**Automatic digestion unit for Kjeldahl analysis, 20 places**

**Who needs it**
- Food, feed and water laboratories boil samples in sulphuric acid before they measure nitrogen. Today someone stands by to lift hot tubes.
- We sell through laboratory dealers, who also install and repair. Volume: 500 a year.

**What it must do**
- Take 20 standard 250 ml tubes (42 mm diameter, 300 mm long, rim 46 mm), each 137 g with up to 50 g inside: 3.7 kg in all.
- Heat them at up to 450 °C, with 2,300 W of heating; reach 420 °C from cold within 30 minutes.
- Run unattended: lower the tubes, digest, raise them at least 75 mm clear of the hot surface, cool under suction, then open for unloading. Full travel within 35 s.
- Draw fumes from every tube into the customer's pump, through a hose of 12 mm bore.
- Let the user take off the loaded tubes, and whatever collects the fumes, without tools.

**Limits**
- Fits a fume hood: at most 360 mm wide, 660 mm deep and 800 mm high, fully raised.
- At most 38 kg, for two people to carry.
- One 230 V, 16 A outlet.
- Duty: three digestions a day, 250 days a year, for ten years, in acid fumes and with spills.

**Safety**
- IEC 61010-1 and IEC 61010-2-010.
- Coming down on a hand, it presses with no more than 150 N.
- If power fails, the tubes can be raised out of the heat by hand.

**Service and price**
- A dealer can change the drive motor with hand tools, without opening the hot section.
- Dealer list price under €7,000, which leaves about €1,700 for parts and assembly.

**Design reasoning**

**What has to move, and where the lift can stand**

Twenty tubes at 56 mm pitch, four across and five deep, need a heating block of 220 x 276 mm. They must rise straight out of it with something over their mouths that collects fumes. At the end that cover must part from the tubes, so there are two motions.

Columns on both sides would share the load. A column with its moving shell adds 46 mm beyond the base, so two of them beside a 316 mm base make 408 mm; the limit is 360. I put one column behind the block and accept the overhang: 218 mm from the guide rods to the rack's centre. Carriage, cap, rack and full tubes weigh about 14 kg, or 137 N. The parts in front of the rods put about 20 N m on the guides.

The height adds up from the bench. The well plate's top is at 133.5 mm, raised tubes hang 87.5 above it, and their rims are at 521. The cap opens by 30, and its handle ends at 691.

**One motor for two motions**

A second motor for the cap would need a driver, a moving cable and a sequence that survives a power cut. The cost target rules it out. A latch would save the motor but could stick in acid residue. I use lost motion instead. Two springs hold the rack up against the cap, so both travel together. Then, 33 mm below the top, the rack's slide meets a stop on the column and the carriage goes on alone, taking the cap off the tubes.

The springs have 2.2 mm wire, 21.8 mm mean diameter and 20 coils, which gives about 1 N/mm each. Together they push with 166 N when closed up and 231 N when open. Slide, rack, tubes and floating cap weigh 106 N. With dry friction I estimate 159 N, so the margin is thin.

At the top the nut carries 57 N of carriage and cap, 231 N of spring and an estimated 52 N of friction: 340 N. A ball screw would need a brake. Ten years are 7,500 cycles, or 2.7 km of travel. In the thread that is 65 km of sliding, so the greased bronze nut's wear is to be tested. On Tr16x2 the lead angle is 2.4°, so the screw locks itself. With a friction of 0.15, a worm gearmotor of 0.85 N m gives about 560 N. At 192 rpm the carriage moves at 6.4 mm/s, and 183 mm takes 29 s.

**Coming down on a hand**

A screw could press with hundreds of newtons. So the nut only carries the carriage and is not clamped to it. If the carriage meets a hand, the nut sinks away, by up to 14 mm, and a switch stops the motor. Over the lower 150 mm only the weight bears, an estimated 137 N. In the first 33 mm the springs, braced against the stop, push the carriage down with up to 151 N more; its lower edge is then at least 175 mm above the base, but that alone doesn't protect a hand.

This works only if the carriage sinks freely. Its bushes stand 75 mm apart in height, so 20 N m puts 133 N on each of four. Plain bushes with a friction of 0.25 would drag with 133 N, nearly the whole weight, and could hold the carriage up. I use sealed linear ball bushes, rated 600 N, on 12 mm hardened rods. The rack's short slide is driven by the springs and keeps dry plain bushes.

The shell stops 25 mm above the base. Below it hangs a loose skirt that weighs 2 N, comes to rest on the cover behind the base, and rides up over a finger. Two more switches open if a blocked tube lifts the cap.

**The hot block**

After wells and pockets the block has a volume of 2.26 dm³. In steel that is 18 kg, which would take the unit to about 43 kg. In 6061 it is 6.1 kg. Heating it by 400 K with 2,300 W takes 6.1 x 1.0 kJ/kgK x 400 / 2.3 = 1,060 s, or 18 minutes before losses; I estimate 22 with them. The ten pockets between the wells are already counted in this.

The block grows by up to 1.5 mm on each side. It is bolted at its middle and slides on its corner posts, while two shoulder screws in slots keep it square. Wells are 43 mm for 42 mm tubes. The rack's guide plate has 44.5 mm holes, so each tube can swing into its well. Insulation boards surround the block, 25 mm thick at the sides and below and 15 mm on top, and a rubber kerb keeps spills on the deck.

**Hooks, glass and cap**

Rack and cap each hang by a 3 mm bar in notches of a hanger. Lifting by 11.5 mm frees them. Between the raised rims and the drip tips above there are 21.5 mm, so the rack comes out with 10 to spare. Glass cones sit in the tubes' mouths, feed two collectors and leave by a 12 mm barb.

**How 500 a year are made**

Press tools don't pay at this volume, and the cost target points the same way. Most of the structure is 304 sheet of 1 to 3 mm, cut by laser and folded. That asks for straight bends, mostly with an inside radius of one thickness, and reliefs where bends end. The casing is coated black.

Lift blocks are milled from 6061, with the rod and bearing seats of each block bored in one set-up, because rods out of line would bind. Simple bars are sawn and drilled. Only the console shell gets a mould: it has curved faces, a recess for the keys and four bosses. Elements, glass, bearings, screw, motor, relays and insulation are bought.

**Wiring away from heat and acid**

Mains, 24 V supply and driver board sit in a vented box behind the base. Mains cores run along its right side and signals along its left, to two keyed plugs behind the console. The heaters' current passes a safety relay, a 480 °C cut-out and a solid-state relay. One flat cable moves: it loops inside the column to the nut's switch and goes on to the cap's two. Three reed switches give the stations.

**Assembly and service**

The lift is built on the bench, bolted to the rear panel and set on the chassis. Then come the pan with its floor board, the block with its elements clamped in, the wall boards, casing, top board, console, carriage, rack and cap. For a motor change, the drive cover gives access to the coupling, and the gearmotor comes out downward through a hatch, with the unit raised on blocks. The oven stays shut.

**Check against the brief**

- Twenty tubes, 3.7 kg: met by the screw, with 340 N needed at the top and 560 N available; the springs have 166 N against an estimated 159, to be tested. Springs scatter by more than these 7 N, so their preload must rise, and the force on a hand with it.
- 450 °C with 2,300 W: two elements of 1,150 W; temperature to be tested.
- 420 °C in 30 minutes: estimated 22, to be tested.
- Unattended cycle: provided for, to be tested. Clearance while cooling: met, 87.5 mm, or 83 at the leaning front, against 75.
- Travel: met, 29 s of 35.
- Hose of 12 mm, and removal without tools: met, by a 12 mm barb and hooks that lift off. Every tube has its own fume head; whether all twenty draw evenly is to be tested.
- Size: met, 322 x 596 x 691 mm over handles, console and inlet, within 360 x 660 x 800.
- Mass: estimated 30.8 kg, which meets 38.
- Supply: met, just over 10 A of 16.
- Duty: travel is modest; the nut's wear and life in acid fumes to be tested. 304 can stain; whether 316L or a coating must replace it near the tubes stays open.
- Standards: to be tested.
- Force on a hand: not shown over the lower 150 mm, where 137 N is too near 150 for an estimate and the moving parts must be weighed; missed in the first 33 mm, where the springs bring it to as much as 288 N. The switch's response is to be tested. Before release the carriage needs pressure-sensitive edges wherever it can come down on a hand, under the cap's hanger as well, that stop the lift at under 150 N and still leave 25 mm above the base; this is to be tested too. Their profile, the room for it under shell and hanger, and their wiring have still to be worked out.
- Raising by hand: met; a 4 mm key in the screw's top lifts the tubes the 62.5 mm out of the wells in 32 turns, and to the cooling height in 75. The motor's three-start worm turns along.
- Motor change: hand tools are enough and the oven stays shut, but the feet leave only 13 mm below, so the unit must first be raised; reach to the coupling's set screw is to be tested.
- Price: not costed; parts and assembly must be priced against the €1,700. One motor, folded sheet and a single mould serve it.

Weak spots remain. The lowered rack could pinch a finger against the well plate, so its walls end 29.5 mm above it: 25 for the finger and 4.4 for the rack's lean. Walls 12 mm longer would leave only 17.5, and 13 at the front. The shorter ones bare a little more of the hot tubes, in all 92 mm when raised, and a guard against burns has still to be worked out; the gap is to be measured with full tubes. The loaded rack leans by an estimated 0.7°, which lowers its front, 361 mm from the guide rods, by those 4.4 mm and puts its holes up to 0.75 mm off the wells. The solid-state relay's small heat sink needs a temperature test during warm-up. About 12 W on 0.02 m² of fins make it some 60 K hotter than the box's air, so a larger one must be worked out first. The model doesn't have the carriage's pressure-sensitive edges yet.

design.py (build123d, millimetres) builds the pieces and their assembly, and ends with product, the parts list, where each made piece names the folder of its shop programs. Its other words: bodies: what moves as one, the first standing still; joins: how the copies of a body hold; joints: a tree, each at 0 in the pose drawn; after: joints that move first; holds_by: the pair that keeps a setting, or hand, or load; lifts_off: kept on by its weight, or free to be pulled out; stops: copies that meet at the end of a range; couples: gears, screws, belts and cables; followers: pushed along until they touch; springs: their two ends; cables: drawn only; order: each copy with the way it comes from, and how far; show: about six seconds of the product at work; yearly: how many are made in a year; spec: the ratings, loads, sizes and flows of such a product; drives: what moves each axis; tools: tool points with their payload; unit: two parts of one bought reducer or screw. Part 1 of 5:

FILE: design.py
"""Automatic Kjeldahl digestion unit: twenty tubes, a heating block and a motor lift."""

import functools
import math

from build123d import *


# ---- Sheet and holes
THIN, SHEET, THICK = 1, 1.5, 2  # stainless gauges; their inside bend radius is one thickness
GAP = 0.2  # between flanges that meet or nest
CLEAR = {3: 3.4, 4: 4.5, 5: 5.5, 6: 6.6}  # ISO 273 clearance holes
CLINCH_HOLE = {3: 4.2, 4: 5.4, 6: 8.7}  # self-clinching nuts and standoffs
PITCH_OF = {3: 0.5, 4: 0.7, 5: 0.8, 6: 1}
LEAD_IN = 0.5  # chamfer of seats and edges
SIDES = (-1, 1)

# ---- Tubes and wells
WELL_PITCH, ACROSS, DEEP = 56, 4, 5
WELLS = [((i - (ACROSS - 1) / 2) * WELL_PITCH, (j - (DEEP - 1) / 2) * WELL_PITCH) for j in range(DEEP) for i in range(ACROSS)]
TUBE_D, TUBE_L, TUBE_WALL, RIM_D, RIM_H = 42, 300, 1.6, 46, 3  # 250 ml digestion tube
SAMPLE_H = 47
WELL_D, WELL_DEPTH, WELL_LEAD = 43, 46, 1.5

# ---- Base
FOOT_D, FOOT_H = 24, 13
FEET = [(s * 120, y) for y in (-140, 186) for s in SIDES]
BASE_X, BASE_FRONT, BASE_REAR, BASE_TOP = 158, -204, 198, 128
FLOOR_TOP = FOOT_H + SHEET
LIP_TOP, FRONT_LIP_TOP = 28, 35
PANEL_Y = BASE_REAR - SHEET  # inner face of the rear panel
PANEL_FLANGE_X, PANEL_FOOT_Y, PANEL_HEAD_Y = 138, 178, 172
PANEL_HEAD_X, PANEL_RIM_Y = 56, 189  # beside the column the upper flange is narrow, so that terminals and earth nuts are reached from above
RETURN_X = 140  # the casing's rear returns
CASING_SCREWS = [(s * 148, z) for s in SIDES for z in (30, 109)]
PANEL_SCREWS = [(s * 80, 186) for s in SIDES]
BRACE_L, BRACE_W, BRACE_PLAY = 16, 10, 0.3  # lugs by which the casing braces the rear panel against the chassis
TOP_BRACES, SIDE_BRACE = [(s * 42, 184) for s in SIDES], (0, LIP_TOP)
COLUMN_PLATE_X, COLUMN_PLATE_T, COLUMN_PLATE_TOP = 50, 8, 123
COLUMN_PLATE_SCREWS = [(x, PANEL_Y - COLUMN_PLATE_T / 2) for x in (-36, 0, 36)]
HATCH, HATCH_COVER = (-23, 101, BASE_REAR, 240), (-37, 114, BASE_REAR - 1, 244)  # the gearmotor comes out downward
HATCH_SCREWS = [(x, 219) for x in (-30, 108)]
SADDLES, SADDLE_W, SADDLE_H, SADDLE_HOLE = [(sx * 147, sy * 120) for sx in SIDES for sy in SIDES], 16, 31, 4.8
GROMMET_HOLE, GROMMET_BORE, GROMMET_D = 20, 15, 24
REAR_GROMMETS = [(s * 108, 98) for s in SIDES]
FRONT_GROMMETS = [(-80, 70), (58, 78)]  # signals, mains
CONNECTORS, CONNECTOR_SIZE = {"Signal connector": (-18, 55), "Mains connector": (18, 55)}, (28, 9)  # between base and console
CONNECTOR_BACK, CONNECTOR_FRONT, CONNECTOR_PITCH, CONNECTOR_WALL = 9.5, 8, 6.35, (50, 78)  # the chassis's lip rises to hold them
# A flap of the casing's front is bent out as a roof: what runs off the deck or through the console's slots drips off it 15 clear of the plugs
EAVE_X, EAVE_Z, EAVE_L, EAVE_SLOPE = CONNECTOR_WALL[0] - 2, CONNECTOR_WALL[1] - 2, 22, 15
BOX_X, BOX_REAR, BOX_TOP = 122, 282, 112  # cool box behind the base
COVER_SCREWS = [(y, 22) for y in (214, 244)]
SEAL_GAP, SEAL_W, SEAL_LIP = 1.5, 5.5, 0.8  # the cover's edge seal against rear panel and column
VENT_W, VENT_PITCH = 3, 8
# each earth stud and the turn of its lug
BOX_EARTHS = {"inlet": (80, 255, 90), "supply": (66, 268, 270)}
OVEN_EARTHS = {"left heater": (-134, 172.5, 0), "right heater": (134, 172.5, 180), "block": (111, 172.5, 0)}
EARTHS = {"box": list(BOX_EARTHS.values()), "oven": list(OVEN_EARTHS.values())}
EARTH_STUDS = [(x, y) for studs in EARTHS.values() for x, y, _ in studs]
WASHER_T, COLUMN_WASHER_T, RING_T, RING_REACH, RING_H = 0.5, 0.7, 0.8, 9, 8

# ---- Oven
BLOCK_X, BLOCK_Y, BLOCK_H = 110, 138, 60  # 6 kg: 2300 W bring it to 420 C in 22 minutes
GROWTH = 1.5  # of the block at 450 C, on each side
SPACER_D, SPACER_H, POST_D, POST_BORE = 12, 15, 16, 10
BOARD_T, TOP_BOARD_T, BOARD_PLAY, REBATE = 25, 15, 0.5, 4  # insulation
PAN_Z = FLOOR_TOP + SPACER_H
CLAMP_Z = PAN_Z + THIN + BOARD_T
BLOCK_Z = CLAMP_Z + SHEET
BLOCK_TOP = BLOCK_Z + BLOCK_H
PAN_MARGIN = GROWTH + BOARD_T + BOARD_PLAY + THIN
PAN_X, PAN_Y, PAN_TOP = BLOCK_X + PAN_MARGIN, BLOCK_Y + PAN_MARGIN, 125
LINING_H = BASE_TOP - THIN - BOARD_PLAY - CLAMP_Z
BLOCK_SCREWS = [(0, s * WELL_PITCH / 4) for s in SIDES]  # the block is held at its middle, and slides on the corner posts as it grows
BLOCK_PINS, PIN_D, PIN_L = [(0, s * 2 * WELL_PITCH) for s in SIDES], 6, 45  # two shoulder screws clock it within 0.03 degrees
PIN_SLOT, PIN_ROOM = (6.1, 10), 10  # they run along slots of the chassis as it grows, and pass freely through all between
PAN_BOLTS = [(sx * 100, sy * 1.5 * WELL_PITCH) for sx in SIDES for sy in SIDES]
POSTS = PAN_BOLTS + BLOCK_SCREWS
CLAMP_SCREWS = [(s * WELL_PITCH, k * 1.5 * WELL_PITCH) for s in SIDES for k in (-1, 0, 1)]
HEATER_D, HEATER_TURN_Y, HEATER_END_Y, HEATER_PIN = 8, -100, 171, 7  # one leg under each file of wells
EARTH_TAB_W, EARTH_TAB_T, EARTH_TAB_H = 6.3, 0.8, 11
BOND_X, BOND_Y, BOND_W, BOND_EYE = 99, 173, 6, 11  # a tongue of the clamp plate ends outside the pan in an eye; the ring lug of the block's earth lead is bolted under it
HEATER_LEGS = [(i - 1.5) * WELL_PITCH for i in range(ACROSS)]
PROBE_D, PROBE_L, PROBE_X, PROBE_TIP_Y, PROBE_END_Y = 4, 80, 8, 0, 176
STEM_D, STEM_GROOVE = 2, 2.5  # the groove narrows behind the probe, which keeps it in
GROOVE_PLAY = 0.1

# ---- Well plate
PLATE_X, PLATE_Y, PLATE_HOLE = 115, 143, 44
PLATE_Z = BLOCK_TOP + TOP_BOARD_T
TOP_BORE, TOP_RIM, TOP_R, TOP_PLAY = WELL_D + 2 * WELL_LEAD, 12, 4, 1.5  # the top board's wall outside its bores; its play in the casing
TOP_X, TOP_Y = (c + TOP_BORE / 2 + TOP_RIM for c in WELLS[-1])
KERB_W, KERB_H, KERB_GRIP = 4, PLATE_Z - BASE_TOP, 0.4  # a black rubber frame round the board shuts the casing's opening; clear of the plate, it stays under 190 C
PLATE_SCREW = (0, -WELL_PITCH / 2)
PLATE_PIN = (0, 1.5 * WELL_PITCH)
PLATE_SLOT_W, PLATE_SLOT_L, PLATE_SLOT_DEPTH = 4.2, 7.2, 10  # in the block, which grows along it
POCKET_D, POCKET_DEPTH = 25, 35  # drilled between the wells, so that the block heats sooner
POCKETS = [p for p in ((i * WELL_PITCH, (j - 1.5) * WELL_PITCH) for j in range(DEEP - 1) for i in (-1, 0, 1)) if p not in (PLATE_SCREW, PLATE_PIN)]

# ---- Console
CONSOLE_Y, CONSOLE_Z, CONSOLE_X, CONSOLE_H, WALL = -231, 10, 103, 118, 2.5
SIDE_DRAFT, UNDER_DRAFT, BROW_DROP, SHOULDER_DROP, LOFT_L = 6.5, 3, 7, 23, 80
FACE_LEAN, FACE_Y, FACE_Z = 17.5, -60.5, 72  # the display's middle, from the rim's lower edge
CHIN_Y, CHIN_R, CONSOLE_R = -78, 760, 5
FILM_T, FILM_PLAY, OVERLAY_T = 0.5, 0.5, 0.3  # the overlay is thin, so that a finger works the keys through it
FILM_TOP, FILM_TOP_CORNER, FILM_LOW_CORNER, FILM_LOW = 38.5, (85, 29.5), (79, -39), -53
WINDOW_W, WINDOW_H, WINDOW_LEDGE = 84, 63, 2
KEY_W, KEY_H, KEY_PITCH, KEY_V, KEY_RISE = 17, 11.5, 19, -40.5, 0.8
ROUND_KEY_D, ROUND_KEYS = 15, [(61, 14), (61, -16)]
EMBOSS_RUN, EMBOSS_R, EMBOSS_CORNER = 0.8, 0.3, 2  # the overlay runs unbroken over all six keys, and is embossed there
DOME_INSET = 1.5  # the keys' switches lie under it, in pockets of the shell
STRIP_TAIL, STRIP_SLOT = (0, KEY_V - 2), (15, 5.5)  # the slots pass the plugs of the keys' tails
ROUND_TAIL_U, ROUND_SLOT = ROUND_KEYS[0][0] - 7, (5.5, 7.5)  # beside the domes, under the overlay
ROCKER_Y, ROCKER_Z, ROCKER_W, ROCKER_H, ROCKER_L, ROCKER_SWING = -25.5, 30.5, 22, 30, 22, 20  # 22 x 30 panel cut-out
TAB_SIZE, TAB_PITCH, RECEPTACLE = (0.8, 6.3, 7), (11, 18), (4, 9, 21)  # its four tabs and their insulated receptacles
BOSS_D, INSERT_D, INSERT_L = 8.5, 5, 6
PILLAR_ROWS = {"Long pillar": (36, 24, 55), "Short pillar": (64, 106, 35)}  # x, z and length; the lower pair keeps clear of the switch
PILLARS = [(s * x, z) for x, z, _ in PILLAR_ROWS.values() for s in SIDES]
TRAY_X, TRAY_Y, TRAY_LOW, TRAY_TOP = 100, -233, 13, 124
TRAY_SCREWS = [(-216, z) for z in (30, 110)]
BRACKET_LOW, BRACKET_TOP, BRACKET_Y = 17, 120, -226
BRACKET_SCREWS = [(s * 64, z) for z in (26, 112) for s in SIDES]

# ---- Electrics
PCB_T, STANDOFF_L, PCB_INSET, SUPPLY_HEADER_H = 1.6, 8, 4, 10
LOGIC_SIZE, LOGIC_AT = (104, 66), (-12, 66)
DRIVER_SIZE, DRIVER_AT = (110, 74), (-57, 60)
LOGIC_Y, DRIVER_Y = TRAY_Y + THIN - STANDOFF_L, BOX_REAR - SHEET - STANDOFF_L
# JST series: pitch, rated current and height with the plug; the header's length beyond its pins, its width and its height
SOCKET_PITCH, SOCKET_AMPS, SOCKET_H = {"XH": 2.5, "PH": 2, "VH": 3.96}, {"XH": 3, "PH": 2, "VH": 10}, {"XH": 10, "PH": 8, "VH": 16.5}
SOCKET_BODY, PLUG_INSET = {"XH": (4.9, 5.75, 7), "PH": (3.9, 4.5, 6), "VH": (3.9, 8.5, 10.9)}, 1.6
PIN_ROW, VH_HOLE = {"XH": 0.525, "PH": 0.55, "VH": 0.55}, 1.7  # the pins stand so far off a header's middle
# each socket: series, poles, and its middle on the board. Supply, relay, heat and motor carry 24 V, and each has a plug that no other lead has
LOGIC_SOCKETS = {"link": ("XH", 12, -26, 16), "sensor": ("XH", 4, -42, -8), "display": ("XH", 8, 14, 20), "keys": ("XH", 5, 12, -26),
                 "stop": ("XH", 2, 45, 14), "start": ("XH", 2, 45, -14)}
DRIVER_SOCKETS = {"supply": ("VH", 2, 45, 24), "relay": ("PH", 2, 27, 29), "heat": ("PH", 3, -46, 12), "motor": ("XH", 3, 30, -30), "link": ("XH", 12, -22, 29),
                  "usb": ("XH", 4, 44, -18), "open": ("XH", 2, 6, -14), "cooling": ("XH", 2, 6, -22), "down": ("XH", 2, 6, -30), "guard": ("XH", 2, 12, -2)}
SOCKET_KINDS = {**{f"Socket {n}P": ("XH", n) for n in (2, 3, 4, 5, 8, 12)}, "Socket VH 2P": ("VH", 2), "Socket PH 2P": ("PH", 2), "Socket PH 3P": ("PH", 3)}
SUPPLY_SIZE, SUPPLY_HOLES, SUPPLY_AT, SUPPLY_HEADER_Z = (50.8, 24, 76.2), (44.5, 64.8), (31.5, 57), 33  # 3 x 2 inch open frame
SUPPLY_SCREWS = [(SUPPLY_AT[0] + sx * SUPPLY_HOLES[0] / 2, SUPPLY_AT[1] + sz * SUPPLY_HOLES[1] / 2) for sx in SIDES for sz in SIDES]
INLET_SIZE, INLET_FLANGE, INLET_AT, INLET_SCREW_X = (32, 36, 24), (53, 3, 30), (91, 88), 21  # IEC 60320 C20
FUSES, FUSE_HOLE, FUSE_FLATS, FUSE_L = [(111, 62), (93, 62)], 12.7, 11.9, 34  # live and neutral, 5 x 20
USB_MOUTH, USB_L, USB_AT, USB_SCREW_X = (12.5, 11.5), 22, (96, 42), 14  # USB-B
RELAY_SIZE, RELAY_AT = (50, 24, 32), (91, 68)
PART_SCREW_X = 7  # the two screws of relay and limiter
LIMITER_SIZE, LIMITER_AT, RESET_D, RESET_L = (24, 24, 28), (76, 109), 4, 6
LIMITER_SCREW_Z, RESET_Z = 9, -5  # from its middle: a straight driver reaches the screws over the cool box's wall, and the button lies inside the box
# The terminal block stands on a shelf with its screws upward, in front of the panel's rim; the wires enter at its two ends
TERMINAL_SIZE, TERMINAL_AT, TERMINAL_PITCH, TERMINAL_ENTRY = (24, 20, 18), (-80, 178.5, 87), 10, 7
TERMINAL_FOOT, TERMINAL_SCREW_X = (40, 8, 3), 16
SHELF_X, SHELF_FRONT, SHELF_LOW = 22, 171, 70
SINK_X, SINK_Y, SINK_W, SINK_H, SINK_BASE, FIN_L, FIN_T, FINS = -92, 225, 46, 68, 8, 21, 2, 7
SINK_SCREWS = [(SINK_X + SINK_BASE / 2, SINK_Y + s * 14) for s in SIDES]
SSR_SIZE, SSR_SCREW_PITCH = (23, 44, 58), 47.6

# ---- Lift
RACK_STROKE, CAP_GAP, CAP_FLOAT = 150, 33, 3  # the cap meets the tubes after 30, and then floats on them
STROKE = RACK_STROKE + CAP_GAP
FINGER_ROOM = 25  # IEC 61010-1: under all that is fixed to the carriage, when the lift is down
COLUMN_X, COLUMN_KNEE_Y, COLUMN_LOW, COLUMN_TOP = 54, 221, 52, 463
COLUMN_TURN, COLUMN_WING = 35, 20  # the rear wings
COLUMN_BOLTS = [(s * 38, z) for s in SIDES for z in (66, 116)]
COLUMN_SCREW, COLUMN_STANDOFF = (25, 262), (43, 213)  # spare fixing points in its front; the lower is flush, so that the casing lifts past it
COLUMN_SIDE_SCREWS = [(215, z) for z in (150, 205)]  # they hold the cable clamps
# inside the column
AXIS_Y, ROD_X, ROD_D, ROD_SEAT = 218, 33, 12, 8
BUSH_D, BUSH_L, BUSH_PRESS, BUSH_BORE, ROD_F7 = 14, 15, 0.04, ROD_D + 0.025, ROD_D - 0.025  # the rack's slide: ISO 3547 bushes in H7 seats, on f7 rods
BALL_BUSH_D, BALL_BUSH_L, BALL_BUSH_PRESS, ROD_G6 = 19, 28, 0.025, ROD_D - 0.015  # ISO 10285 compact series in H7 seats, on g6 rods
INSIDE_X, END_PLAY = COLUMN_X - SHEET, 0.25  # on each side of what goes into the column: the scatter of one bend; the screws draw its flanges in
END_X, END_FRONT, END_EAR, END_WAIST, END_BACK = INSIDE_X - END_PLAY, -14, -3, 40, 17.5  # foot and head blocks, from the axis
END_SCREW_Y, END_SCREW_PITCH, STRIP_X, STRIP_SCREW_X = -8.5, 9, 30, 18
FOOT_BLOCK_Z, FOOT_BLOCK_H, HEAD_BLOCK_Z, HEAD_BLOCK_H = 80, 22, 445, 18
FOOT_BLOCK_TOP = FOOT_BLOCK_Z + FOOT_BLOCK_H
THRUST_BEARING, HEAD_BEARING = (10, 26, 8, 15.1), (8, 22, 7, 12.5)  # 6000, 608: bore, outside, width, inner ring
THRUST_Z = FOOT_BLOCK_TOP - 2 * THRUST_BEARING[2]
RETAINER_SCREW_X, LOCK_SPACER_H = 17.5, 6.5
SCREW_D, SCREW_LEAD, SCREW_END_D, SCREW_END_Z = 16, 2, 8, 62.5  # Tr16x2
HAND_KEY, HAND_KEY_DEPTH = 4, 5  # a hexagon socket in its top: without power, a long key winds the lift up
NUT_D, NUT_L, NUT_FLANGE, NUT_SCREW_X = 22, 24, 6, 17
NUT_PIN_D, NUT_PIN_L = 5, 20  # the nut only carries the carriage: two shoulder screws keep it from turning, and let it sink away
NUT_FLOAT = NUT_PIN_L - NUT_FLANGE
GUARD_AT, GUARD_D, GUARD_L, PLUNGER_D, PLUNGER_L = (15.5, -7.5), 6, 35, 2.5, 1  # the switch that opens when it does
LOOP_X, LOOP_Y, CLAMP_SIZE = 48.5, (207, 219), (6, 9, 10)  # its flat cable stands as a loop beside the blocks
BUFFER_D, BUFFER_H, LOW_BUFFER_D, LOW_BUFFER_H, RUBBER_GRIP = 24, 3, 20, 47, 0.3  # rubber rings and sleeves are so much under size
RIDER_X, RIDER_FRONT, RIDER_BACK, RIDER_H, RIDER_Z = 45, -13, 14, 30, (BASE_TOP + STROKE + FINGER_ROOM, 409)
TONGUE_X, TONGUE_W, TONGUE_SCREW_PITCH = 35.5, 9, 16
MAGNET_AT, MAGNET_D, MAGNET_H, MAGNET_SEAT, MAGNET_DEPTH = (-42, -10), 4, 3, 4.1, 6  # its axis is upright, like the reeds; a stronger one would also close them ahead of and behind itself
MAGNET_Z = RIDER_Z[1] + MAGNET_DEPTH - MAGNET_H  # it is glued in against the floor of its seat
SWITCH_SIZE, SWITCH_Y, SWITCH_SCREW_PITCH, SWITCH_SET = (6, 9, 23), 208, 14, 3  # each switch is set so far up or down in slots
WIRE_CLIP_Y, WIRE_CLIP_Z, KEY_HOLE = 217, (140, 195, 285, 340), 8
SWITCH_REACH = 4  # a reed is closed so far to each side of its middle; open and cooling are met from below, down from above
SWITCH_Z = [MAGNET_Z + MAGNET_H / 2 - down + way * SWITCH_REACH for down, way in ((0, 1), (CAP_GAP, 1), (STROKE, -1))]
COUPLING_D, COUPLING_L, COUPLING_Z, SHAFT_FLAT = 19, 22, 51, 3.5
COUPLING_SCREWS = (5.5, COUPLING_L - 5.5)
MOTOR_Z, MOTOR_SHAFT_L, GEARBOX, CAN_D, CAN_L = 48.5, 13, (-20, 38, 38, 30), 31, 60
MOTOR_SCREWS = [(x, s * 12) for x in (-14, 28) for s in SIDES]
MOTOR_BRACKET_SCREWS, MOTOR_BRACKET_TOP = (60, 70), 76
STOP_X, STOP_L, STOP_H, STOP_SCREW_X = 12, 16, 12, 6.5

# ---- Carriage
SHELL_X, SHELL_REAR, SHELL_LOW, SHELL_TOP = 60, 244, RIDER_Z[0], 649
CHEEK_FRONT, CHEEK_TOP = 148, 576
CHEEK_SCREW_Z = (470, 565)  # the lower left one holds the hose clip, the upper two the slide's cover
TONGUE_BACK = SHELL_REAR - SHEET - AXIS_Y
SKIRT_LOW = 235
# The shell's lower end is a loose skirt. It comes to stand on the drive cover, and rides up over a finger with its own 2 N
SKIRT_PLAY, SKIRT_LAP, SKIRT_RISE, SKIRT_PIN_Z, SKIRT_PIN_L = 0.5, 10, 88, (430, 550), 4
# the rack's slide
SLIDE_Y, SLIDE_X, SLIDE_ROD_Z = 165, 36, SHELL_LOW
SLIDE_BLOCK_X, SLIDE_BACK, SLIDE_BLOCK_H, SLIDE_Z, SLIDE_SCREW_X = 53, 13, BUSH_L, (316, 459), 47
LOWER_BLOCK_H = SLIDE_ROD_Z + BUSH_L - SLIDE_Z[0]
LUG_BACK, LUG_H, LUG_NOTCH, LUG_NOTCH_R = 28, 6, 18, 11  # the lower block shuts the slide's room from below; the floor of its notch meets the stop
STOP_Z = SLIDE_Z[0] + LUG_H
BAR_X, BAR_W, BAR_H = SHELL_X - SHEET, 24, 10
BAR_Z = (386, SLIDE_Z[1] + SLIDE_BLOCK_H + CAP_GAP)
E_CLIP, E_CLIP_GROOVE = (9, 18.5, 1.1), 1.15  # DIN 6799: groove, outside, thickness; they hold the bars against the springs
E_CLIP_Z = (BAR_Z[0] - E_CLIP[2], BAR_Z[1] + BAR_H)
SLIDE_ROD_L = BAR_Z[1] + BAR_H + 3 - SLIDE_ROD_Z
# A cover over the upper bar shuts the room from above; the hanger slides past its lip and always laps it, so no finger reaches a gap that the springs close
LID_Z, LID_LIP_Z, LID_EAR_W, LID_EAR_TOP = SLIDE_ROD_Z + SLIDE_ROD_L + 1, BAR_Z[1] + 1, 24, CHEEK_TOP - 3
SHIELD_X, SHIELD_TOP = SHELL_X + 4, LID_LIP_Z + 10  # the raised middle of the hanger
SPRING_D, SPRING_WIRE, SPRING_COILS, SPRING_FREE = 24, 2.2, 20, 178  # the two give 166 to 231 N; slide, rack, tubes and cap ask 106, and 159 with a friction of 0.25
GUIDE_D, GUIDE_FLANGE_D, GUIDE_FLANGE_H, GUIDE_BORE, OVERTRAVEL = 18, 24, 2, 12.2, 4
SPRING_Z = BAR_Z[0] + BAR_H + GUIDE_FLANGE_H
SPRING_L = SLIDE_Z[1] - SPRING_Z
GUIDE_L = GUIDE_FLANGE_H + SPRING_L - OVERTRAVEL

# ---- Hooks: from the hanger's face and the opening's upper edge
HOOK_OPENING = [(0, 0), (-76, 0, 9), (-39, -31, 20), (-9, -60, 3), (0, -60)]
EAR_Y, EAR_Z, CHEEK_Z, HOOK_LIFT = -5.5, -13, -47, 11.5
HORN_Z, HORN_LEAD, NOTCH_Y = -2, 2, -5.8  # the notch's wall is upright for 9, three times the cap's float, so that an ear's forward pull cannot lift it
NOSE_Y, NOSE_LOW, NOSE_L, NOSE_TIP, NOSE_FLARE = -15, -38, 15, (-20, -28), 20  # the noses flare, and find a rack or cap that is 5 aside
HANGER_LEDGE = 4  # a hanger's plate is so much wider than what leans on it
HOOK_BAR_T, HOOK_BAR_Z, HOOK_PLAY = 3, (-18, -8, 6), 0.6  # its waist passes under the hanger's screws
HOOK_LEG_W, HOOK_LEG_Z = 10, -40

# ---- Rack
RACK_X, RACK_Y, RACK_LOW, RACK_TOP, RACK_HOOK = 115, 143, 313, 519, 455  # lowered, its walls end 29.5 above the well plate: 25 for a finger, and 4.4 for the rack's lean
RACK_PLATE_Z, RACK_HOLE, RACK_LIP, RACK_FLANGE = RACK_TOP - 1, 43.5, 7, 14
RACK_FRONT_TOP, GUIDE_PLATE_Z = 402, 401
GUIDE_HOLE = 44.5  # each tube swings in it to find its well, cold or hot
FRONT_RIVETS, REAR_RIVET, RIVET_HOLE = [(-133, z) for z in (RACK_LOW + 14, 380)], (130, RACK_LOW + 14), 3.3
RACK_HANGER_LOW, RACK_HANGER_TOP = SLIDE_Z[0], 497
RACK_HANGER_T, RACK_HANGER_R = 3, 4  # thickness and inside bend radius; this plate alone keeps the two slide blocks in line
RACK_NOTCH_Y = EAR_Y  # the ears pull against the notches' walls, and the rack then hangs level
HANDLE_L, HANDLE_W, HANDLE_H, HANDLE_T, HANDLE_Z = 120, 28, 46, 14, 393
HANDLE_SCREW = (HANDLE_L - HANDLE_T) / 2
TUBE_Z = RACK_PLATE_Z + RIM_H - TUBE_L

# ---- Cap
CAP_X, CAP_FRONT, CAP_REAR, CAP_LOW, CAP_SIDE_LOW, CAP_TOP, CAP_HOOK = 116, -146, 194, 545, 564, 645, 634
CAP_MIDDLE = (CAP_FRONT + CAP_REAR) / 2
CAP_WINDOW_Z, CAP_WINDOW_X, CAP_WINDOW_Y = (595, 626), 98, (-129, 116)
RAIL_Y, RAIL_Z, RAIL_W, RAIL_H = (-141, 133), 579, 4, 8  # for the drip tray, an accessory that is put in by hand
RAIL_EAR_H, VALANCE_LAP = 10, 10  # ears of the front cover the rails' ends; a strip is lapped over its lower edge
CAP_REAR_LOW, APRON_LOW = 584, 517
# Two tongues of the cap's rear wall each press a switch in the hanger. A switch opens when its tongue has risen by 6, or has swung 1 forward as the cap's nose rises
FEELER_X, FEELER_Z, FEELER_W, FEELER_LAP, FEELER_RAMP, FEELER_TURN = 76, 557, 16, CAP_FLOAT + 1, 7, 30
BALL_D, CAP_PLUG, THIN_NUT_H = 4, (5, 8), 3.2  # the switch's ball plunger and its angled plug
TAIL_HOLE_AT, TAIL_GROMMET = (CAP_REAR + EAR_Y + BALL_D / 2 + GUARD_L + CAP_PLUG[1] / 2, FEELER_Z), (8, 5.5, 11)  # hole, bore, outside
COLLECTOR_D, COLLECTOR_Z, COLLECTOR_Y, GLASS = 30, 612, (-130, 140), 1.5
BRANCH_D, BRANCH_RISE, BRANCH_R, BRANCH_END_Z = 8, 8, 7, 583
BELL_D, BELL_Z, BELL_H, SLEEVE_L = 53, TUBE_Z + TUBE_L + CAP_GAP - CAP_FLOAT, 30, 16
BELL_ROOF = 35
BELL_SLOPE, DRIP_D, DRIP_DROP = 25, 11, 8.5  # a head's lower cone sits in the tube's mouth, and drips into it
HEADER_D, HEADER_Y, SPIGOT_D, BARB_X, BARB_END = 16, 168, 12, -84, 568  # the barb points down, for a 12 mm hose
HEADER_Z = COLLECTOR_Z - 8.8  # the outlets lie at the collectors' floor, so that they drain
HOSE_D = 16  # a clip on the carriage takes the hose's weight off the glass
CLIPS = [(sx * WELL_PITCH, sy * 1.5 * WELL_PITCH) for sx in SIDES for sy in SIDES]
HEADER_CLIPS = [(s * WELL_PITCH / 2, HEADER_Y) for s in SIDES]
CLIP_T, CLIP_W, CLIP_WRAP, CLIP_FLARE, CLIP_GRIP = 0.8, 12, 45, 5, 0.1


# ---- Modelling aids
class Datum:
    """A piece's origin. Its planes take the product's own dimensions."""

    def __init__(self, x, y, z):
        self.at, self.place = Vector(x, y, z), Pos(x, y, z)

    def level(self, z):
        """Sketch in x and y, extruded upward."""
        return Plane(Vector(0, 0, z) - self.at, (1, 0, 0), (0, 0, 1))

    def side(self, x):
        """Sketch in y and z, extruded to the right."""
        return Plane(Vector(x, 0, 0) - self.at, (0, 1, 0), (1, 0, 0))

    def front(self, y):
        """Sketch in x and z, extruded forward."""
        return Plane(Vector(0, y, 0) - self.at, (1, 0, 0), (0, -1, 0))

    def fold(self, along, span, corner, inward, t, radius=None):
        """A right-angle bend that runs along an axis: its outer corner, and the signs that point into it."""
        radius = radius or t
        centre = [c + (radius + t) * s for c, s in zip(corner, inward)]
        plane = {"X": self.side(span[0]), "Y": self.front(span[1]), "Z": self.level(span[0])}[along]
        point = lambda r, a: plane.from_local_coords((centre[0] - inward[0] * r * math.cos(a), centre[1] - inward[1] * r * math.sin(a)))
        inner, outer = ([point(r, k * math.pi / 4) for k in range(3)] for r in (radius, radius + t))
        edges = [Edge.make_three_point_arc(*inner), Edge.make_line(inner[2], outer[2]), Edge.make_three_point_arc(*outer[::-1]), Edge.make_line(outer[0], inner[0])]
        return Solid.extrude(Face(Wire(edges)), plane.z_dir * (span[1] - span[0]))


def outline(corners):
    """A face through corners (x, y) or (x, y, radius)."""
    face = Face(Wire.make_polygon([c[:2] for c in corners]))
    for x, y, radius in (c for c in corners if len(c) == 3):
        face = face.fillet_2d(radius, [face.vertices().sort_by_distance((x, y, 0))[0]])
    return face


def mirrored(half):
    """The corners of a right half, followed by those of the left."""
    return half + [(-c[0], *c[1:]) for c in reversed(half)]


def bent_lip(y, z, turn, length, t):
    """In y and z, the section of a lip that leaves a hanging wall's front face at y, z, and is bent forward by turn."""
    centre, a = Vector(y - t, z), math.radians(turn)
    point = lambda r, angle: centre + Vector(math.cos(angle), -math.sin(angle)) * r
    inner, outer = ([point(r, k * a / 2) for k in range(3)] for r in (t, 2 * t))
    run = Vector(-math.sin(a), -math.cos(a)) * length
    ends = [inner[2], inner[2] + run, outer[2] + run, outer[2]]
    return Face(Wire([Edge.make_three_point_arc(*inner), *[Edge.make_line(*line) for line in zip(ends, ends[1:])],
                      Edge.make_three_point_arc(*outer[::-1]), Edge.make_line(outer[0], inner[0])]))


def patch(x0, x1, y0, y1, radius=0, mode=Mode.ADD):
    """A rectangle between limits, in the current sketch."""
    with Locations(((x0 + x1) / 2, (y0 + y1) / 2)):
        if radius:
            RectangleRounded(abs(x1 - x0), abs(y1 - y0), radius, mode=mode)
        else:
            Rectangle(abs(x1 - x0), abs(y1 - y0), mode=mode)


def holes(places, d):
    """Round holes in the current sketch."""
    with Locations(*places):
        Circle(d / 2, mode=Mode.SUBTRACT)


def vents(x, y, count, length, turn=0):
    """A row of slots about x, y in the current sketch; turn 0 lays the row along x."""
    with Locations(Location((x, y), turn)), GridLocations(VENT_PITCH, 1, count, 1):
        SlotOverall(length, VENT_W, rotation=90, mode=Mode.SUBTRACT)


def flatted(d, flats):
    """A round face with two flats."""
    with BuildSketch(mode=Mode.PRIVATE) as shape:
        Circle(d / 2)
        Rectangle(flats, 2 * d, mode=Mode.INTERSECT)
    return shape.sketch.face()


def shifted(corners, dy, dz):
    return [(c[0] + dy, c[1] + dz, *c[2:]) for c in corners]


def grid(at, size):
    """The four fixing holes of a board."""
    return [(at[0] + sx * (size[0] / 2 - PCB_INSET), at[1] + sy * (size[1] / 2 - PCB_INSET)) for sx in SIDES for sy in SIDES]


def pair(at, dx=0, dz=0):
    return [(at[0] + s * dx, at[1] + s * dz) for s in SIDES]


def facing(points, way):
    """Places whose z axis points that way."""
    return [Location(Plane(origin=p, z_dir=way)) for p in points]


def tapped(at, way, d, length):
    """A tapped hole that starts at a face and runs that way."""
    return {"male": False, "d": d, "pitch": PITCH_OF[d], "from": list(at), "to": list(Vector(at) + Vector(way) * length)}


def drill_depth(thread):
    return (Vector(thread["to"]) - Vector(thread["from"])).length + 4 * thread["pitch"]


def tap(threads):
    """Cuts tapped holes, each with its tap drill's run-on and point, from the current part."""
    for t in threads:
        start, core = Vector(t["from"]), (t["d"] - t["pitch"]) / 2
        length, depth = (Vector(t["to"]) - start).length, drill_depth(t)
        plane = Plane(origin=start, z_dir=Vector(t["to"]) - start)
        section = outline([(0, 0), (t["d"] / 2, 0), (t["d"] / 2, length), (core, length), (core, depth), (0, depth + core * 0.6)])
        add(Solid.revolve(Plane.XZ * section, 360, Axis.Z).moved(Location(plane)), mode=Mode.SUBTRACT)


def drilled(at, way, d, depth):
    """Cuts a blind hole with the drill's point from the current part."""
    section = outline([(0, 0), (d / 2, 0), (d / 2, depth), (0, depth + d * 0.3)])
    add(Solid.revolve(Plane.XZ * section, 360, Axis.Z).moved(Location(Plane(origin=at, z_dir=way))), mode=Mode.SUBTRACT)


def sockets(threads):
    """Cuts the tapped holes of a bought unit from the current part."""
    for t in threads:
        way = Vector(t["to"]) - Vector(t["from"])
        add(Solid.make_cylinder(t["d"] / 2, way.length, Plane(origin=t["from"], z_dir=way)), mode=Mode.SUBTRACT)


def seats(places, d, depth, way=(0, 0, 1)):
    """Cuts flat-bottomed seats with a lead-in from the current part; way points out of the mouth."""
    section = outline([(0, 0), (d / 2 + LEAD_IN, 0), (d / 2, -LEAD_IN), (d / 2, -depth), (0, -depth)])
    for place in facing(places, way):
        add(Solid.revolve(Plane.XZ * section, 360, Axis.Z).moved(place), mode=Mode.SUBTRACT)


def turned(corners):
    """A solid of revolution about z through corners (radius, z)."""
    with BuildPart() as part:
        with BuildSketch(Plane.XZ):
            add(outline(corners))
        revolve(axis=Axis.Z)
    return part.part


def ring(outside, bore, height):
    return turned([(bore / 2, 0), (outside / 2, 0), (outside / 2, height), (bore / 2, height)])


BOTTOM = (Align.CENTER, Align.CENTER, Align.MIN)
TOP = (Align.CENTER, Align.CENTER, Align.MAX)
UP, DOWN, LEFT, RIGHT, FORWARD, BACK = (0, 0, 1), (0, 0, -1), (-1, 0, 0), (1, 0, 0), (0, -1, 0), (0, 1, 0)

BASE = Datum(0, 0, FOOT_H)
PANEL = Datum(0, BASE_REAR, FLOOR_TOP)
PAN = Datum(0, 0, PAN_Z)
CONSOLE = Datum(0, CONSOLE_Y, CONSOLE_Z)
COLUMN = Datum(0, AXIS_Y, COLUMN_LOW)
SHELL = Datum(0, AXIS_Y, SHELL_LOW)
SKIRT = Datum(0, AXIS_Y, SKIRT_LOW)
RACK = Datum(0, 0, RACK_LOW)
CAP = Datum(0, CAP_MIDDLE, CAP_LOW)
FACE = Plane((0, FACE_Y, FACE_Z), (1, 0, 0), (0, -math.cos(math.radians(FACE_LEAN)), math.sin(math.radians(FACE_LEAN))))
FLANK = Plane((CONSOLE_X + ROCKER_Y * math.tan(math.radians(SIDE_DRAFT)), ROCKER_Y, ROCKER_Z),
              (math.sin(math.radians(SIDE_DRAFT)), math.cos(math.radians(SIDE_DRAFT)), 0), (math.cos(math.radians(SIDE_DRAFT)), -math.sin(math.radians(SIDE_DRAFT)), 0))


# ---- Base
def make_chassis():
    t, at = SHEET, BASE
    x, box, nose = BASE_X - THIN - GAP, BOX_X - THIN, BASE_FRONT + THIN
    lip, box_lip, (wall, wall_top) = (nose + 4, PANEL_Y - 5), (BASE_REAR + 6, BOX_REAR - 4), CONNECTOR_WALL
    with BuildPart() as chassis:
        with BuildSketch(at.side(x - t)):
            add(outline([(lip[0], FOOT_H + 2 * t), (lip[1], FOOT_H + 2 * t), (lip[1], LIP_TOP, 3), (lip[0], LIP_TOP, 3)]))
            with Locations(SIDE_BRACE):
                RectangleRounded(BRACE_L + 2 * BRACE_PLAY, BRACE_W + 2, 1.5, mode=Mode.SUBTRACT)
        with BuildSketch(at.side(box - t)):
            add(outline([(box_lip[0], FOOT_H + 2 * t), (box_lip[1], FOOT_H + 2 * t), (box_lip[1], LIP_TOP + 2, 3), (box_lip[0], LIP_TOP + 2, 3)]))
            holes(COVER_SCREWS, CLINCH_HOLE[4])
        extrude(amount=t)
        add(at.fold("Y", lip, (x, FOOT_H), (-1, 1), t))
        add(at.fold("Y", box_lip, (box, FOOT_H), (-1, 1), t))
        mirror(about=Plane.YZ)
        with BuildSketch(at.level(FOOT_H)):
            add(outline(mirrored([(x - 2 * t, nose + 2 * t), (x - 2 * t, BASE_REAR, 1), (box - 2 * t, BASE_REAR, 2), (box - 2 * t, BOX_REAR - 2 * t)])))
            holes(PANEL_SCREWS + COLUMN_PLATE_SCREWS + FEET[2:], CLEAR[4])
            holes(FEET[:2] + HATCH_SCREWS, CLINCH_HOLE[4])
            holes(SADDLES, SADDLE_HOLE)
            patch(*HATCH, 3, Mode.SUBTRACT)
            holes(POSTS, CLEAR[5])
            with Locations(*BLOCK_PINS):
                SlotOverall(*PIN_SLOT[::-1], rotation=90, mode=Mode.SUBTRACT)
            holes(SINK_SCREWS, CLEAR[4])
            holes(EARTH_STUDS, 4)
            vents(SINK_X + SINK_BASE + FIN_L / 2 + 2, SINK_Y, 5, 18, 90)
            vents(-30, BOX_REAR - 20, 13, 16)
            for s in SIDES:
                vents(s * (PAN_X + 5), 0, 21, 10, 90)
                vents(0, s * (PAN_Y + 4) - 10, 21, 16)
        with BuildSketch(at.front(nose + t)):
            add(outline(mirrored([(x - 8, FOOT_H + 2 * t), (x - 8, FRONT_LIP_TOP, 3), (wall + 4, FRONT_LIP_TOP, 3), (wall + 4, wall_top + 4, 3)])))
            holes(BRACKET_SCREWS[:2], CLINCH_HOLE[4])
            with Locations(*CONNECTORS.values()):
                RectangleRounded(CONNECTOR_SIZE[0] + GAP, CONNECTOR_SIZE[1] + GAP, 0.5, mode=Mode.SUBTRACT)
        with BuildSketch(at.front(BOX_REAR)):
            add(outline(mirrored([(box - 2 * t, FOOT_H + 2 * t), (box - 2 * t, LIP_TOP + 4), (box - GAP, LIP_TOP + 7), (box - GAP, BOX_TOP - 2 * THIN - GAP, 2)])))
            holes(pair(INLET_AT, INLET_SCREW_X), CLINCH_HOLE[3])
            holes(grid(DRIVER_AT, DRIVER_SIZE) + SUPPLY_SCREWS + pair(USB_AT, USB_SCREW_X), CLEAR[3])
            with Locations(*FUSES):
                add(flatted(FUSE_HOLE, FUSE_FLATS), mode=Mode.SUBTRACT)
            with Locations(USB_AT):
                RectangleRounded(USB_MOUTH[0] + 2 * GAP, USB_MOUTH[1] + 2 * GAP, 1, mode=Mode.SUBTRACT)
            with Locations(INLET_AT):
                RectangleRounded(INLET_SIZE[0] + 2 * GAP, INLET_SIZE[2] + 2 * GAP, 2, mode=Mode.SUBTRACT)
        extrude(amount=t)
        add(at.fold("X", (8 - x, x - 8), (nose, FOOT_H), (1, 1), t))
        add(at.fold("X", (2 * t - box, box - 2 * t), (BOX_REAR, FOOT_H), (-1, 1), t))
    return chassis.part


def make_casing():
    t, at = THIN, BASE
    side_front, low, high = BASE_FRONT + t + GAP, FLOOR_TOP + 0.5, BASE_TOP - 2 * t
    with BuildPart() as casing:
        with BuildSketch(at.side(BASE_X - t)):
            add(outline([(side_front, FOOT_H), (PANEL_Y - 2 * t, FOOT_H), (PANEL_Y - 2 * t, high), (side_front, high)]))
        with BuildSketch(at.front(PANEL_Y)):
            add(outline([(BASE_X - 2 * t, low), (BASE_X - 2 * t, high - 2), (RETURN_X, high - 2, 3), (RETURN_X, low, 3)]))
            holes(CASING_SCREWS, CLINCH_HOLE[4])
        extrude(amount=t)
        add(at.fold("Y", (BASE_FRONT + 3 * t, PANEL_Y - 3 * t), (BASE_X, BASE_TOP), (-1, -1), t))
        add(at.fold("Z", (low, high - 2), (BASE_X, PANEL_Y), (-1, -1), t))
        mirror(about=Plane.YZ)
        with BuildSketch(at.level(BASE_TOP - t)):
            patch(2 * t - BASE_X, BASE_X - 2 * t, BASE_FRONT + 2 * t, PANEL_Y + SHEET)
            RectangleRounded(2 * (TOP_X + TOP_PLAY), 2 * (TOP_Y + TOP_PLAY), TOP_R + TOP_PLAY, mode=Mode.SUBTRACT)
        with BuildSketch(at.front(BASE_FRONT + t)):
            patch(-BASE_X, BASE_X, FOOT_H, high)
            holes(BRACKET_SCREWS[:2], CLEAR[4])
            holes(BRACKET_SCREWS[2:], CLINCH_HOLE[4])
            patch(-CONNECTOR_WALL[0], CONNECTOR_WALL[0], 0, CONNECTOR_WALL[1], 0.8, Mode.SUBTRACT)  # it lifts off over the connectors
            patch(-EAVE_X, EAVE_X, EAVE_Z, high)
        extrude(amount=t)
        with BuildSketch(at.side(-EAVE_X)):
            add(bent_lip(BASE_FRONT, EAVE_Z, 90 - EAVE_SLOPE, EAVE_L, t))
        extrude(amount=2 * EAVE_X)
        add(at.fold("X", (3 * t - BASE_X, BASE_X - 3 * t), (BASE_FRONT, BASE_TOP), (1, -1), t))
    return casing.part


def make_casing_lug():
    with BuildPart() as lug:
        with BuildSketch():
            RectangleRounded(BRACE_L, BRACE_W, 2)
        extrude(amount=THICK)
    return lug.part


LIMITER_SCREWS = shifted(pair(LIMITER_AT, PART_SCREW_X), 0, LIMITER_SCREW_Z)
TERMINAL_SCREWS = pair(TERMINAL_AT, TERMINAL_SCREW_X)
SHELF = Datum(*TERMINAL_AT)


def make_terminal_bracket():
    t, at, (x, _, top) = SHEET, SHELF, TERMINAL_AT
    left, right = x - SHELF_X, x + SHELF_X
    with BuildPart() as bracket:
        with BuildSketch(at.level(top - t)):
            add(outline([(left, PANEL_Y - 2 * t), (left, SHELF_FRONT, 3), (right, SHELF_FRONT, 3), (right, PANEL_Y - 2 * t)]))
            holes(TERMINAL_SCREWS, CLINCH_HOLE[3])
        with BuildSketch(at.front(PANEL_Y)):
            add(outline([(left, top - 2 * t), (left, SHELF_LOW, 3), (right, SHELF_LOW, 3), (right, top - 2 * t)]))
        extrude(amount=t)
        add(at.fold("X", (left, right), (PANEL_Y, top), (-1, -1), t))
    return bracket.part


def make_rear_panel():
    t, at, top = SHEET, PANEL, BASE_TOP - THIN
    feet = [sorted((s * (COLUMN_PLATE_X + 3), s * PANEL_FLANGE_X)) for s in SIDES]
    with BuildPart() as panel:
        with BuildSketch(at.front(BASE_REAR)):
            patch(THIN - BASE_X, BASE_X - THIN, FLOOR_TOP + 2 * t, top - 2 * t)
            holes(CASING_SCREWS, CLEAR[4])
            holes(COLUMN_BOLTS, CLEAR[6])
            holes(REAR_GROMMETS, GROMMET_HOLE)
            holes(pair(RELAY_AT, PART_SCREW_X) + LIMITER_SCREWS, CLEAR[3])
            holes(shifted([LIMITER_AT], 0, RESET_Z), RESET_D + 1)
            for s in SIDES:  # the air that rises round the oven leaves here
                vents(s * (BOX_X + RETURN_X) / 2, 88, 8, 12, 90)
        with BuildSketch(at.level(FLOOR_TOP)):
            for x0, x1 in feet:
                add(outline([(x0, BASE_REAR - 2 * t), (x0, PANEL_FOOT_Y, 3), (x1, PANEL_FOOT_Y, 3), (x1, BASE_REAR - 2 * t)]))
            holes(PANEL_SCREWS + FEET[2:], CLINCH_HOLE[4])
        with BuildSketch(at.level(top - t)):
            add(outline(mirrored([(PANEL_FLANGE_X, BASE_REAR - 2 * t), (PANEL_FLANGE_X, PANEL_RIM_Y, 3), (PANEL_HEAD_X, PANEL_RIM_Y, 3), (PANEL_HEAD_X, PANEL_HEAD_Y, 3)])))
            with Locations(*TOP_BRACES):
                RectangleRounded(BRACE_L + 2, BRACE_W + 2 * BRACE_PLAY, 1.5, mode=Mode.SUBTRACT)
        extrude(amount=t)
        for span in feet:
            add(at.fold("X", span, (BASE_REAR, FLOOR_TOP), (-1, 1), t))
        add(at.fold("X", (-PANEL_FLANGE_X, PANEL_FLANGE_X), (BASE_REAR, top), (-1, -1), t))
    return panel.part


COLUMN_PLATE_H = COLUMN_PLATE_TOP - FLOOR_TOP
COLUMN_PLATE_THREADS = [tapped((x, 0, 0), UP, 4, 11) for x, _ in COLUMN_PLATE_SCREWS]


def make_column_plate():
    """It carries the column's moment to the floor and to the panel's upper flange."""
    with BuildPart() as plate:
        with BuildSketch(Plane.XZ):
            patch(-COLUMN_PLATE_X, COLUMN_PLATE_X, 0, COLUMN_PLATE_H)
            holes(shifted(COLUMN_BOLTS, 0, -FLOOR_TOP), CLEAR[6])
        extrude(amount=COLUMN_PLATE_T / 2, both=True)
        tap(COLUMN_PLATE_THREADS)
    return plate.part


def make_hatch_cover():
    with BuildPart() as cover:
        with BuildSketch(PANEL.level(FOOT_H - THIN)):
            patch(*HATCH_COVER, 4)
            holes(HATCH_SCREWS, CLEAR[4])
        extrude(amount=THIN)
    return cover.part


def column_edge(off, reach):
    """The corners of a line so far off the rear panel and the column, from the column's back to x = reach."""
    turn, back = math.radians(COLUMN_TURN), AXIS_Y + END_BACK + SHEET + off
    x, knee = COLUMN_X + off, COLUMN_KNEE_Y + off * math.tan(turn / 2)
    return [(x - (back - knee) * math.tan(turn), back), (x, knee), (x, BASE_REAR + off), (reach, BASE_REAR + off)]

def make_drive_cover():
    """Its top is closed against drips; the air leaves by its sides."""
    t, at = THIN, PANEL
    start, rear = BASE_REAR + GAP, BOX_REAR + GAP + t
    with BuildPart() as cover:
        with BuildSketch(at.side(BOX_X - t)):
            add(outline([(start, BOX_TOP - 2 * t), (start, FLOOR_TOP + 1, 2), (BOX_REAR, FLOOR_TOP + 1, 2), (BOX_REAR, BOX_TOP - 2 * t)]))
            holes(COVER_SCREWS, CLEAR[4])
            vents((start + BOX_REAR) / 2, BOX_TOP - 19, 9, 22)
        extrude(amount=t)
        add(at.fold("Y", (BASE_REAR + SEAL_GAP, rear - 3 * t), (BOX_X, BOX_TOP), (-1, -1), t))
        mirror(about=Plane.YZ)
        with BuildSketch(at.level(BOX_TOP - t)):
            add(outline(mirrored([*column_edge(SEAL_GAP, BOX_X - 2 * t), (BOX_X - 2 * t, rear - 2 * t)])))
        with BuildSketch(at.front(rear)):
            add(outline(mirrored([(BOX_X - 3 * t, BOX_TOP - 2 * t), (BOX_X - 3 * t, BOX_TOP - 6, 1)])))
        extrude(amount=t)
        add(at.fold("X", (3 * t - BOX_X, BOX_X - 3 * t), (rear, BOX_TOP), (-1, -1), t))
    return cover.part


def make_cover_seal():
    """A U-profile on the cover's front edge, pressed against rear panel and column."""
    reach = BOX_X - 2 * THIN
    with BuildPart() as seal:
        with BuildSketch(PANEL.level(BOX_TOP - THIN - SEAL_LIP)):
            add(outline(mirrored(column_edge(-RUBBER_GRIP, reach) + column_edge(SEAL_W, reach)[::-1])))
        extrude(amount=THIN + 2 * SEAL_LIP)
        with BuildSketch(PANEL.level(BOX_TOP - THIN)):
            add(outline(mirrored(column_edge(SEAL_GAP, reach) + column_edge(SEAL_W + 1, reach)[::-1])))
        extrude(amount=THIN, mode=Mode.SUBTRACT)
    return seal.part


def make_foot():
    return turned([(0, -FOOT_H), (FOOT_D / 2 - 2, -FOOT_H, 2), (FOOT_D / 2, 0), (2, 0), (2, 6), (0, 6)])


def make_grommet(hole=GROMMET_HOLE, bore=GROMMET_BORE, outside=GROMMET_D):
    a, b, c = bore / 2, hole / 2, outside / 2
    return turned([(a, -2, 1), (c, -2, 1), (c, 0), (b, 0), (b, SHEET), (c, SHEET), (c, SHEET + 2, 1), (a, SHEET + 2, 1)])


def make_connector():  # a snap-in panel socket with its keyed plug
    w, h = CONNECTOR_SIZE
    with BuildPart() as connector:
        with BuildSketch():
            RectangleRounded(w, h, 0.5)
        extrude(amount=-CONNECTOR_BACK)
        with BuildSketch():
            RectangleRounded(w + 3, h + 3, 1)
        extrude(amount=CONNECTOR_FRONT)
        with BuildSketch(Plane.XZ):  # snap barbs
            for s in SIDES:
                add(outline([(s * w / 2, -SHEET - 0.1), (s * (w / 2 + 0.6), -SHEET - 0.1), (s * w / 2, -SHEET - 6)]))
        extrude(amount=h / 4, both=True)
    return connector.part


def make_saddle():
    half, stem, r, grip = SADDLE_W / 2, SADDLE_H - 15, SADDLE_HOLE / 2 - 0.05, SHEET + 0.1
    with BuildPart() as saddle:
        with BuildSketch(Plane.XZ):
            add(outline(mirrored([(5, 0), (5, stem - 3), (half, stem), (half, SADDLE_H, 2)])))
            patch(1.2 - half, half - 1.2, stem + 1.5, SADDLE_H - 1.2, 1, Mode.SUBTRACT)
            patch(-0.5, 0.5, SADDLE_H - 2, SADDLE_H + 1, mode=Mode.SUBTRACT)
        extrude(amount=3, both=True)
        add(turned([(0, 0), (r, 0), (r, -grip), (r + 0.5, -grip), (1, -grip - 4), (0, -grip - 4)]))
    return saddle.part


# ---- Oven
BLOCK_THREADS = ([tapped((x, y, 0), UP, 5, 13) for x, y in BLOCK_SCREWS + BLOCK_PINS] + [tapped((x, y, 0), UP, 5, 10) for x, y in CLAMP_SCREWS]
                 + [tapped((*PLATE_SCREW, BLOCK_H), DOWN, 4, 12)])


def hairpin(end_y, z):
    """The centre line of one element, about its own middle."""
    r = WELL_PITCH / 2
    return Wire([Edge.make_line((-r, end_y, z), (-r, HEATER_TURN_Y, z)),
                 Edge.make_three_point_arc((-r, HEATER_TURN_Y, z), (0, HEATER_TURN_Y - r, z), (r, HEATER_TURN_Y, z)),
                 Edge.make_line((r, HEATER_TURN_Y, z), (r, end_y, z))])


def make_heating_block():
    r, groove, slot = WELL_D / 2, (HEATER_D + GROOVE_PLAY) / 2, PROBE_D / 2
    with BuildPart() as well:
        with BuildSketch(Plane.XZ):
            with BuildLine():
                Polyline((0, -WELL_DEPTH), (0, 0), (r + WELL_LEAD, 0), (r, -WELL_LEAD), (r, r - WELL_DEPTH))
                RadiusArc((r, r - WELL_DEPTH), (0, -WELL_DEPTH), r)
            make_face()
        revolve(axis=Axis.Z)
    with BuildPart() as channel:
        with BuildSketch(Plane.XZ.offset(-BLOCK_Y)):
            with Locations((-WELL_PITCH / 2, HEATER_D - groove - HEATER_D / 2)):
                SlotCenterToCenter(HEATER_D, 2 * groove, rotation=90)
        sweep(path=hairpin(BLOCK_Y, 0))
    with BuildPart() as probe_slot:
        for d, end in ((PROBE_D, PROBE_TIP_Y + PROBE_L), (STEM_GROOVE, BLOCK_Y)):
            with BuildSketch(Plane.XZ.offset(-PROBE_TIP_Y)):
                SlotCenterToCenter(PROBE_D, d, rotation=90)
            extrude(amount=PROBE_TIP_Y - end)
        with Locations((0, PROBE_TIP_Y, slot), (0, PROBE_TIP_Y + PROBE_L, slot)):
            Sphere(slot)
            Cylinder(slot, PROBE_D, align=TOP)
    with BuildPart() as block:
        Box(2 * BLOCK_X, 2 * BLOCK_Y, BLOCK_H, align=BOTTOM)
        with Locations(*[(x, y, BLOCK_H) for x, y in WELLS]):
            add(well.part, mode=Mode.SUBTRACT)
        with Locations(*[(s * WELL_PITCH, 0) for s in SIDES]):
            add(channel.part, mode=Mode.SUBTRACT)
        with Locations(*[(s * PROBE_X, 0) for s in SIDES]):
            add(probe_slot.part, mode=Mode.SUBTRACT)
        for x, y in POCKETS:
            drilled((x, y, BLOCK_H), DOWN, POCKET_D, POCKET_DEPTH)
        with BuildSketch(Plane.XY.offset(BLOCK_H)), Locations(PLATE_PIN):
            SlotOverall(PLATE_SLOT_L, PLATE_SLOT_W, rotation=90)
        extrude(amount=-PLATE_SLOT_DEPTH, mode=Mode.SUBTRACT)
        tap(BLOCK_THREADS)
    return block.part


def make_heater():
    with BuildPart() as heater:
        with BuildSketch(Plane.XZ.offset(-HEATER_END_Y)):
            with Locations((-WELL_PITCH / 2, 0)):
                Circle(HEATER_D / 2)
        sweep(path=hairpin(HEATER_END_Y, 0))
        with BuildSketch(Plane.XZ.offset(-HEATER_END_Y)):
            with GridLocations(WELL_PITCH, 1, 2, 1):
                Circle(2)
        extrude(amount=-HEATER_PIN)
        with Locations((WELL_PITCH / 2, HEATER_END_Y - 2, 0)):
            Box(EARTH_TAB_W, EARTH_TAB_T, EARTH_TAB_H, align=BOTTOM)
    return heater.part


def make_probe():
    with BuildPart() as probe:
        with BuildSketch(Plane.XZ):
            Circle(STEM_D / 2)
        extrude(amount=PROBE_TIP_Y - PROBE_END_Y)
        with BuildSketch(Plane.YX):
            with Locations((PROBE_L / 2, 0)):
                SlotCenterToCenter(PROBE_L, PROBE_D)
            split(bisect_by=Plane.XZ)
        revolve(axis=Axis.Y)
    return probe.part


def make_clamp_plate():
    with BuildPart() as plate:
        with BuildSketch():
            RectangleRounded(2 * BLOCK_X, 2 * BLOCK_Y - 4, 3)
            patch(BOND_X - BOND_W / 2, BOND_X + BOND_W / 2, 0, BOND_Y)
            with Locations((BOND_X, BOND_Y)):
                Circle(BOND_EYE / 2)
            holes([(BOND_X, BOND_Y)], CLEAR[4])
            holes(BLOCK_SCREWS + CLAMP_SCREWS, CLEAR[6])  # oversize: aluminium grows more than steel
            holes(BLOCK_PINS, PIN_ROOM)
        extrude(amount=SHEET)
    return plate.part


def make_pan():
    t, at = THIN, PAN
    with BuildPart() as pan:
        with BuildSketch(at.side(PAN_X - t)):
            add(outline(mirrored([(PAN_Y - t - GAP, PAN_Z + 2 * t), (PAN_Y - t - GAP, PAN_TOP, 2)])))
        extrude(amount=t)
        add(at.fold("Y", (3 * t - PAN_Y, PAN_Y - 3 * t), (PAN_X, PAN_Z), (-1, 1), t))
        mirror(about=Plane.YZ)
        with BuildSketch(at.level(PAN_Z)):
            Rectangle(2 * (PAN_X - 2 * t), 2 * (PAN_Y - 2 * t))
            holes(POSTS, CLEAR[5])
            holes(BLOCK_PINS, PIN_ROOM)
        end = outline(mirrored([(PAN_X, PAN_Z + 2 * t), (PAN_X, PAN_TOP, 2)]))
        with BuildSketch(at.front(t - PAN_Y)):
            add(end)
        with BuildSketch(at.front(PAN_Y)):
            add(end)
            for x0, x1 in zip(HEATER_LEGS, HEATER_LEGS[:-1] + [BOND_X]):
                patch(x0 - HEATER_D, x1 + HEATER_D, BLOCK_Z - 4, PAN_TOP + 10, 6, Mode.SUBTRACT)
            for s in SIDES:
                patch(s * PROBE_X - PROBE_D, s * PROBE_X + PROBE_D, BLOCK_Z - 2, PAN_TOP + 10, 3, Mode.SUBTRACT)
        extrude(amount=t)
        for s in SIDES:
            add(at.fold("X", (3 * t - PAN_X, PAN_X - 3 * t), (s * PAN_Y, PAN_Z), (-s, 1), t))
    return pan.part


def make_pan_spacer():
    with BuildPart() as spacer:
        Cylinder(SPACER_D / 2, SPACER_H, align=BOTTOM)
        chamfer(spacer.edges().filter_by(GeomType.CIRCLE), LEAD_IN)
        Hole(CLEAR[5] / 2)
    return spacer.part


def make_floor_board():
    with BuildPart() as board:
        with BuildSketch():
            Rectangle(2 * (PAN_X - 2 * THIN), 2 * (PAN_Y - 2 * THIN))
            holes(POSTS + CLAMP_SCREWS, POST_D + 2 * GAP)
            holes(BLOCK_PINS, PIN_ROOM)
        extrude(amount=BOARD_T)
    return board.part


SIDE_BOARD_L, END_BOARD_L = 2 * (BLOCK_Y + GROWTH + REBATE - GAP), 2 * (BLOCK_X + GROWTH + BOARD_T)


def make_wall_board(length, inner=0, notches=()):
    """The side boards stand in rebates of the end boards, on their inner side. The top board's rim lies in a step of all four."""
    step_l, step_w = (2 * (TOP_X + TOP_PLAY), TOP_Y - BLOCK_Y) if inner else (length, TOP_X - BLOCK_X)
    with BuildPart() as board:
        with BuildSketch(Plane.XZ):
            patch(-length / 2, length / 2, 0, LINING_H)
            for x, d in notches:
                patch(x - d / 2 - 1, x + d / 2 + 1, -d, SHEET + d + 1, 2, Mode.SUBTRACT)
        extrude(amount=BOARD_T / 2, both=True)
        with Locations((0, (inner or 1) * BOARD_T / 2, BLOCK_TOP - BOARD_PLAY - CLAMP_Z)):
            Box(step_l, 2 * (step_w - GROWTH + TOP_PLAY), TOP_BOARD_T, align=BOTTOM, mode=Mode.SUBTRACT)
        if inner:
            with Locations(*[(s * length / 2, inner * BOARD_T / 2, 0) for s in SIDES]):
                Box(2 * (BOARD_T + GAP), 2 * REBATE, LINING_H, align=BOTTOM, mode=Mode.SUBTRACT)
    return board.part


def make_top_board():
    with BuildPart() as board:
        with BuildSketch():
            RectangleRounded(2 * TOP_X, 2 * TOP_Y, TOP_R)
            holes(WELLS, TOP_BORE)
            holes([PLATE_SCREW, PLATE_PIN], PLATE_SLOT_L)
        extrude(amount=TOP_BOARD_T)
    return board.part


def make_kerb():
    """It is stretched round the top board and bonded to the casing, so that what is spilt stays on the deck."""
    with BuildPart() as kerb:
        with BuildSketch():
            for grow, mode in ((KERB_W, Mode.ADD), (-KERB_GRIP, Mode.SUBTRACT)):
                RectangleRounded(2 * (TOP_X + grow), 2 * (TOP_Y + grow), TOP_R + grow, mode=mode)
        extrude(amount=KERB_H)
    return kerb.part
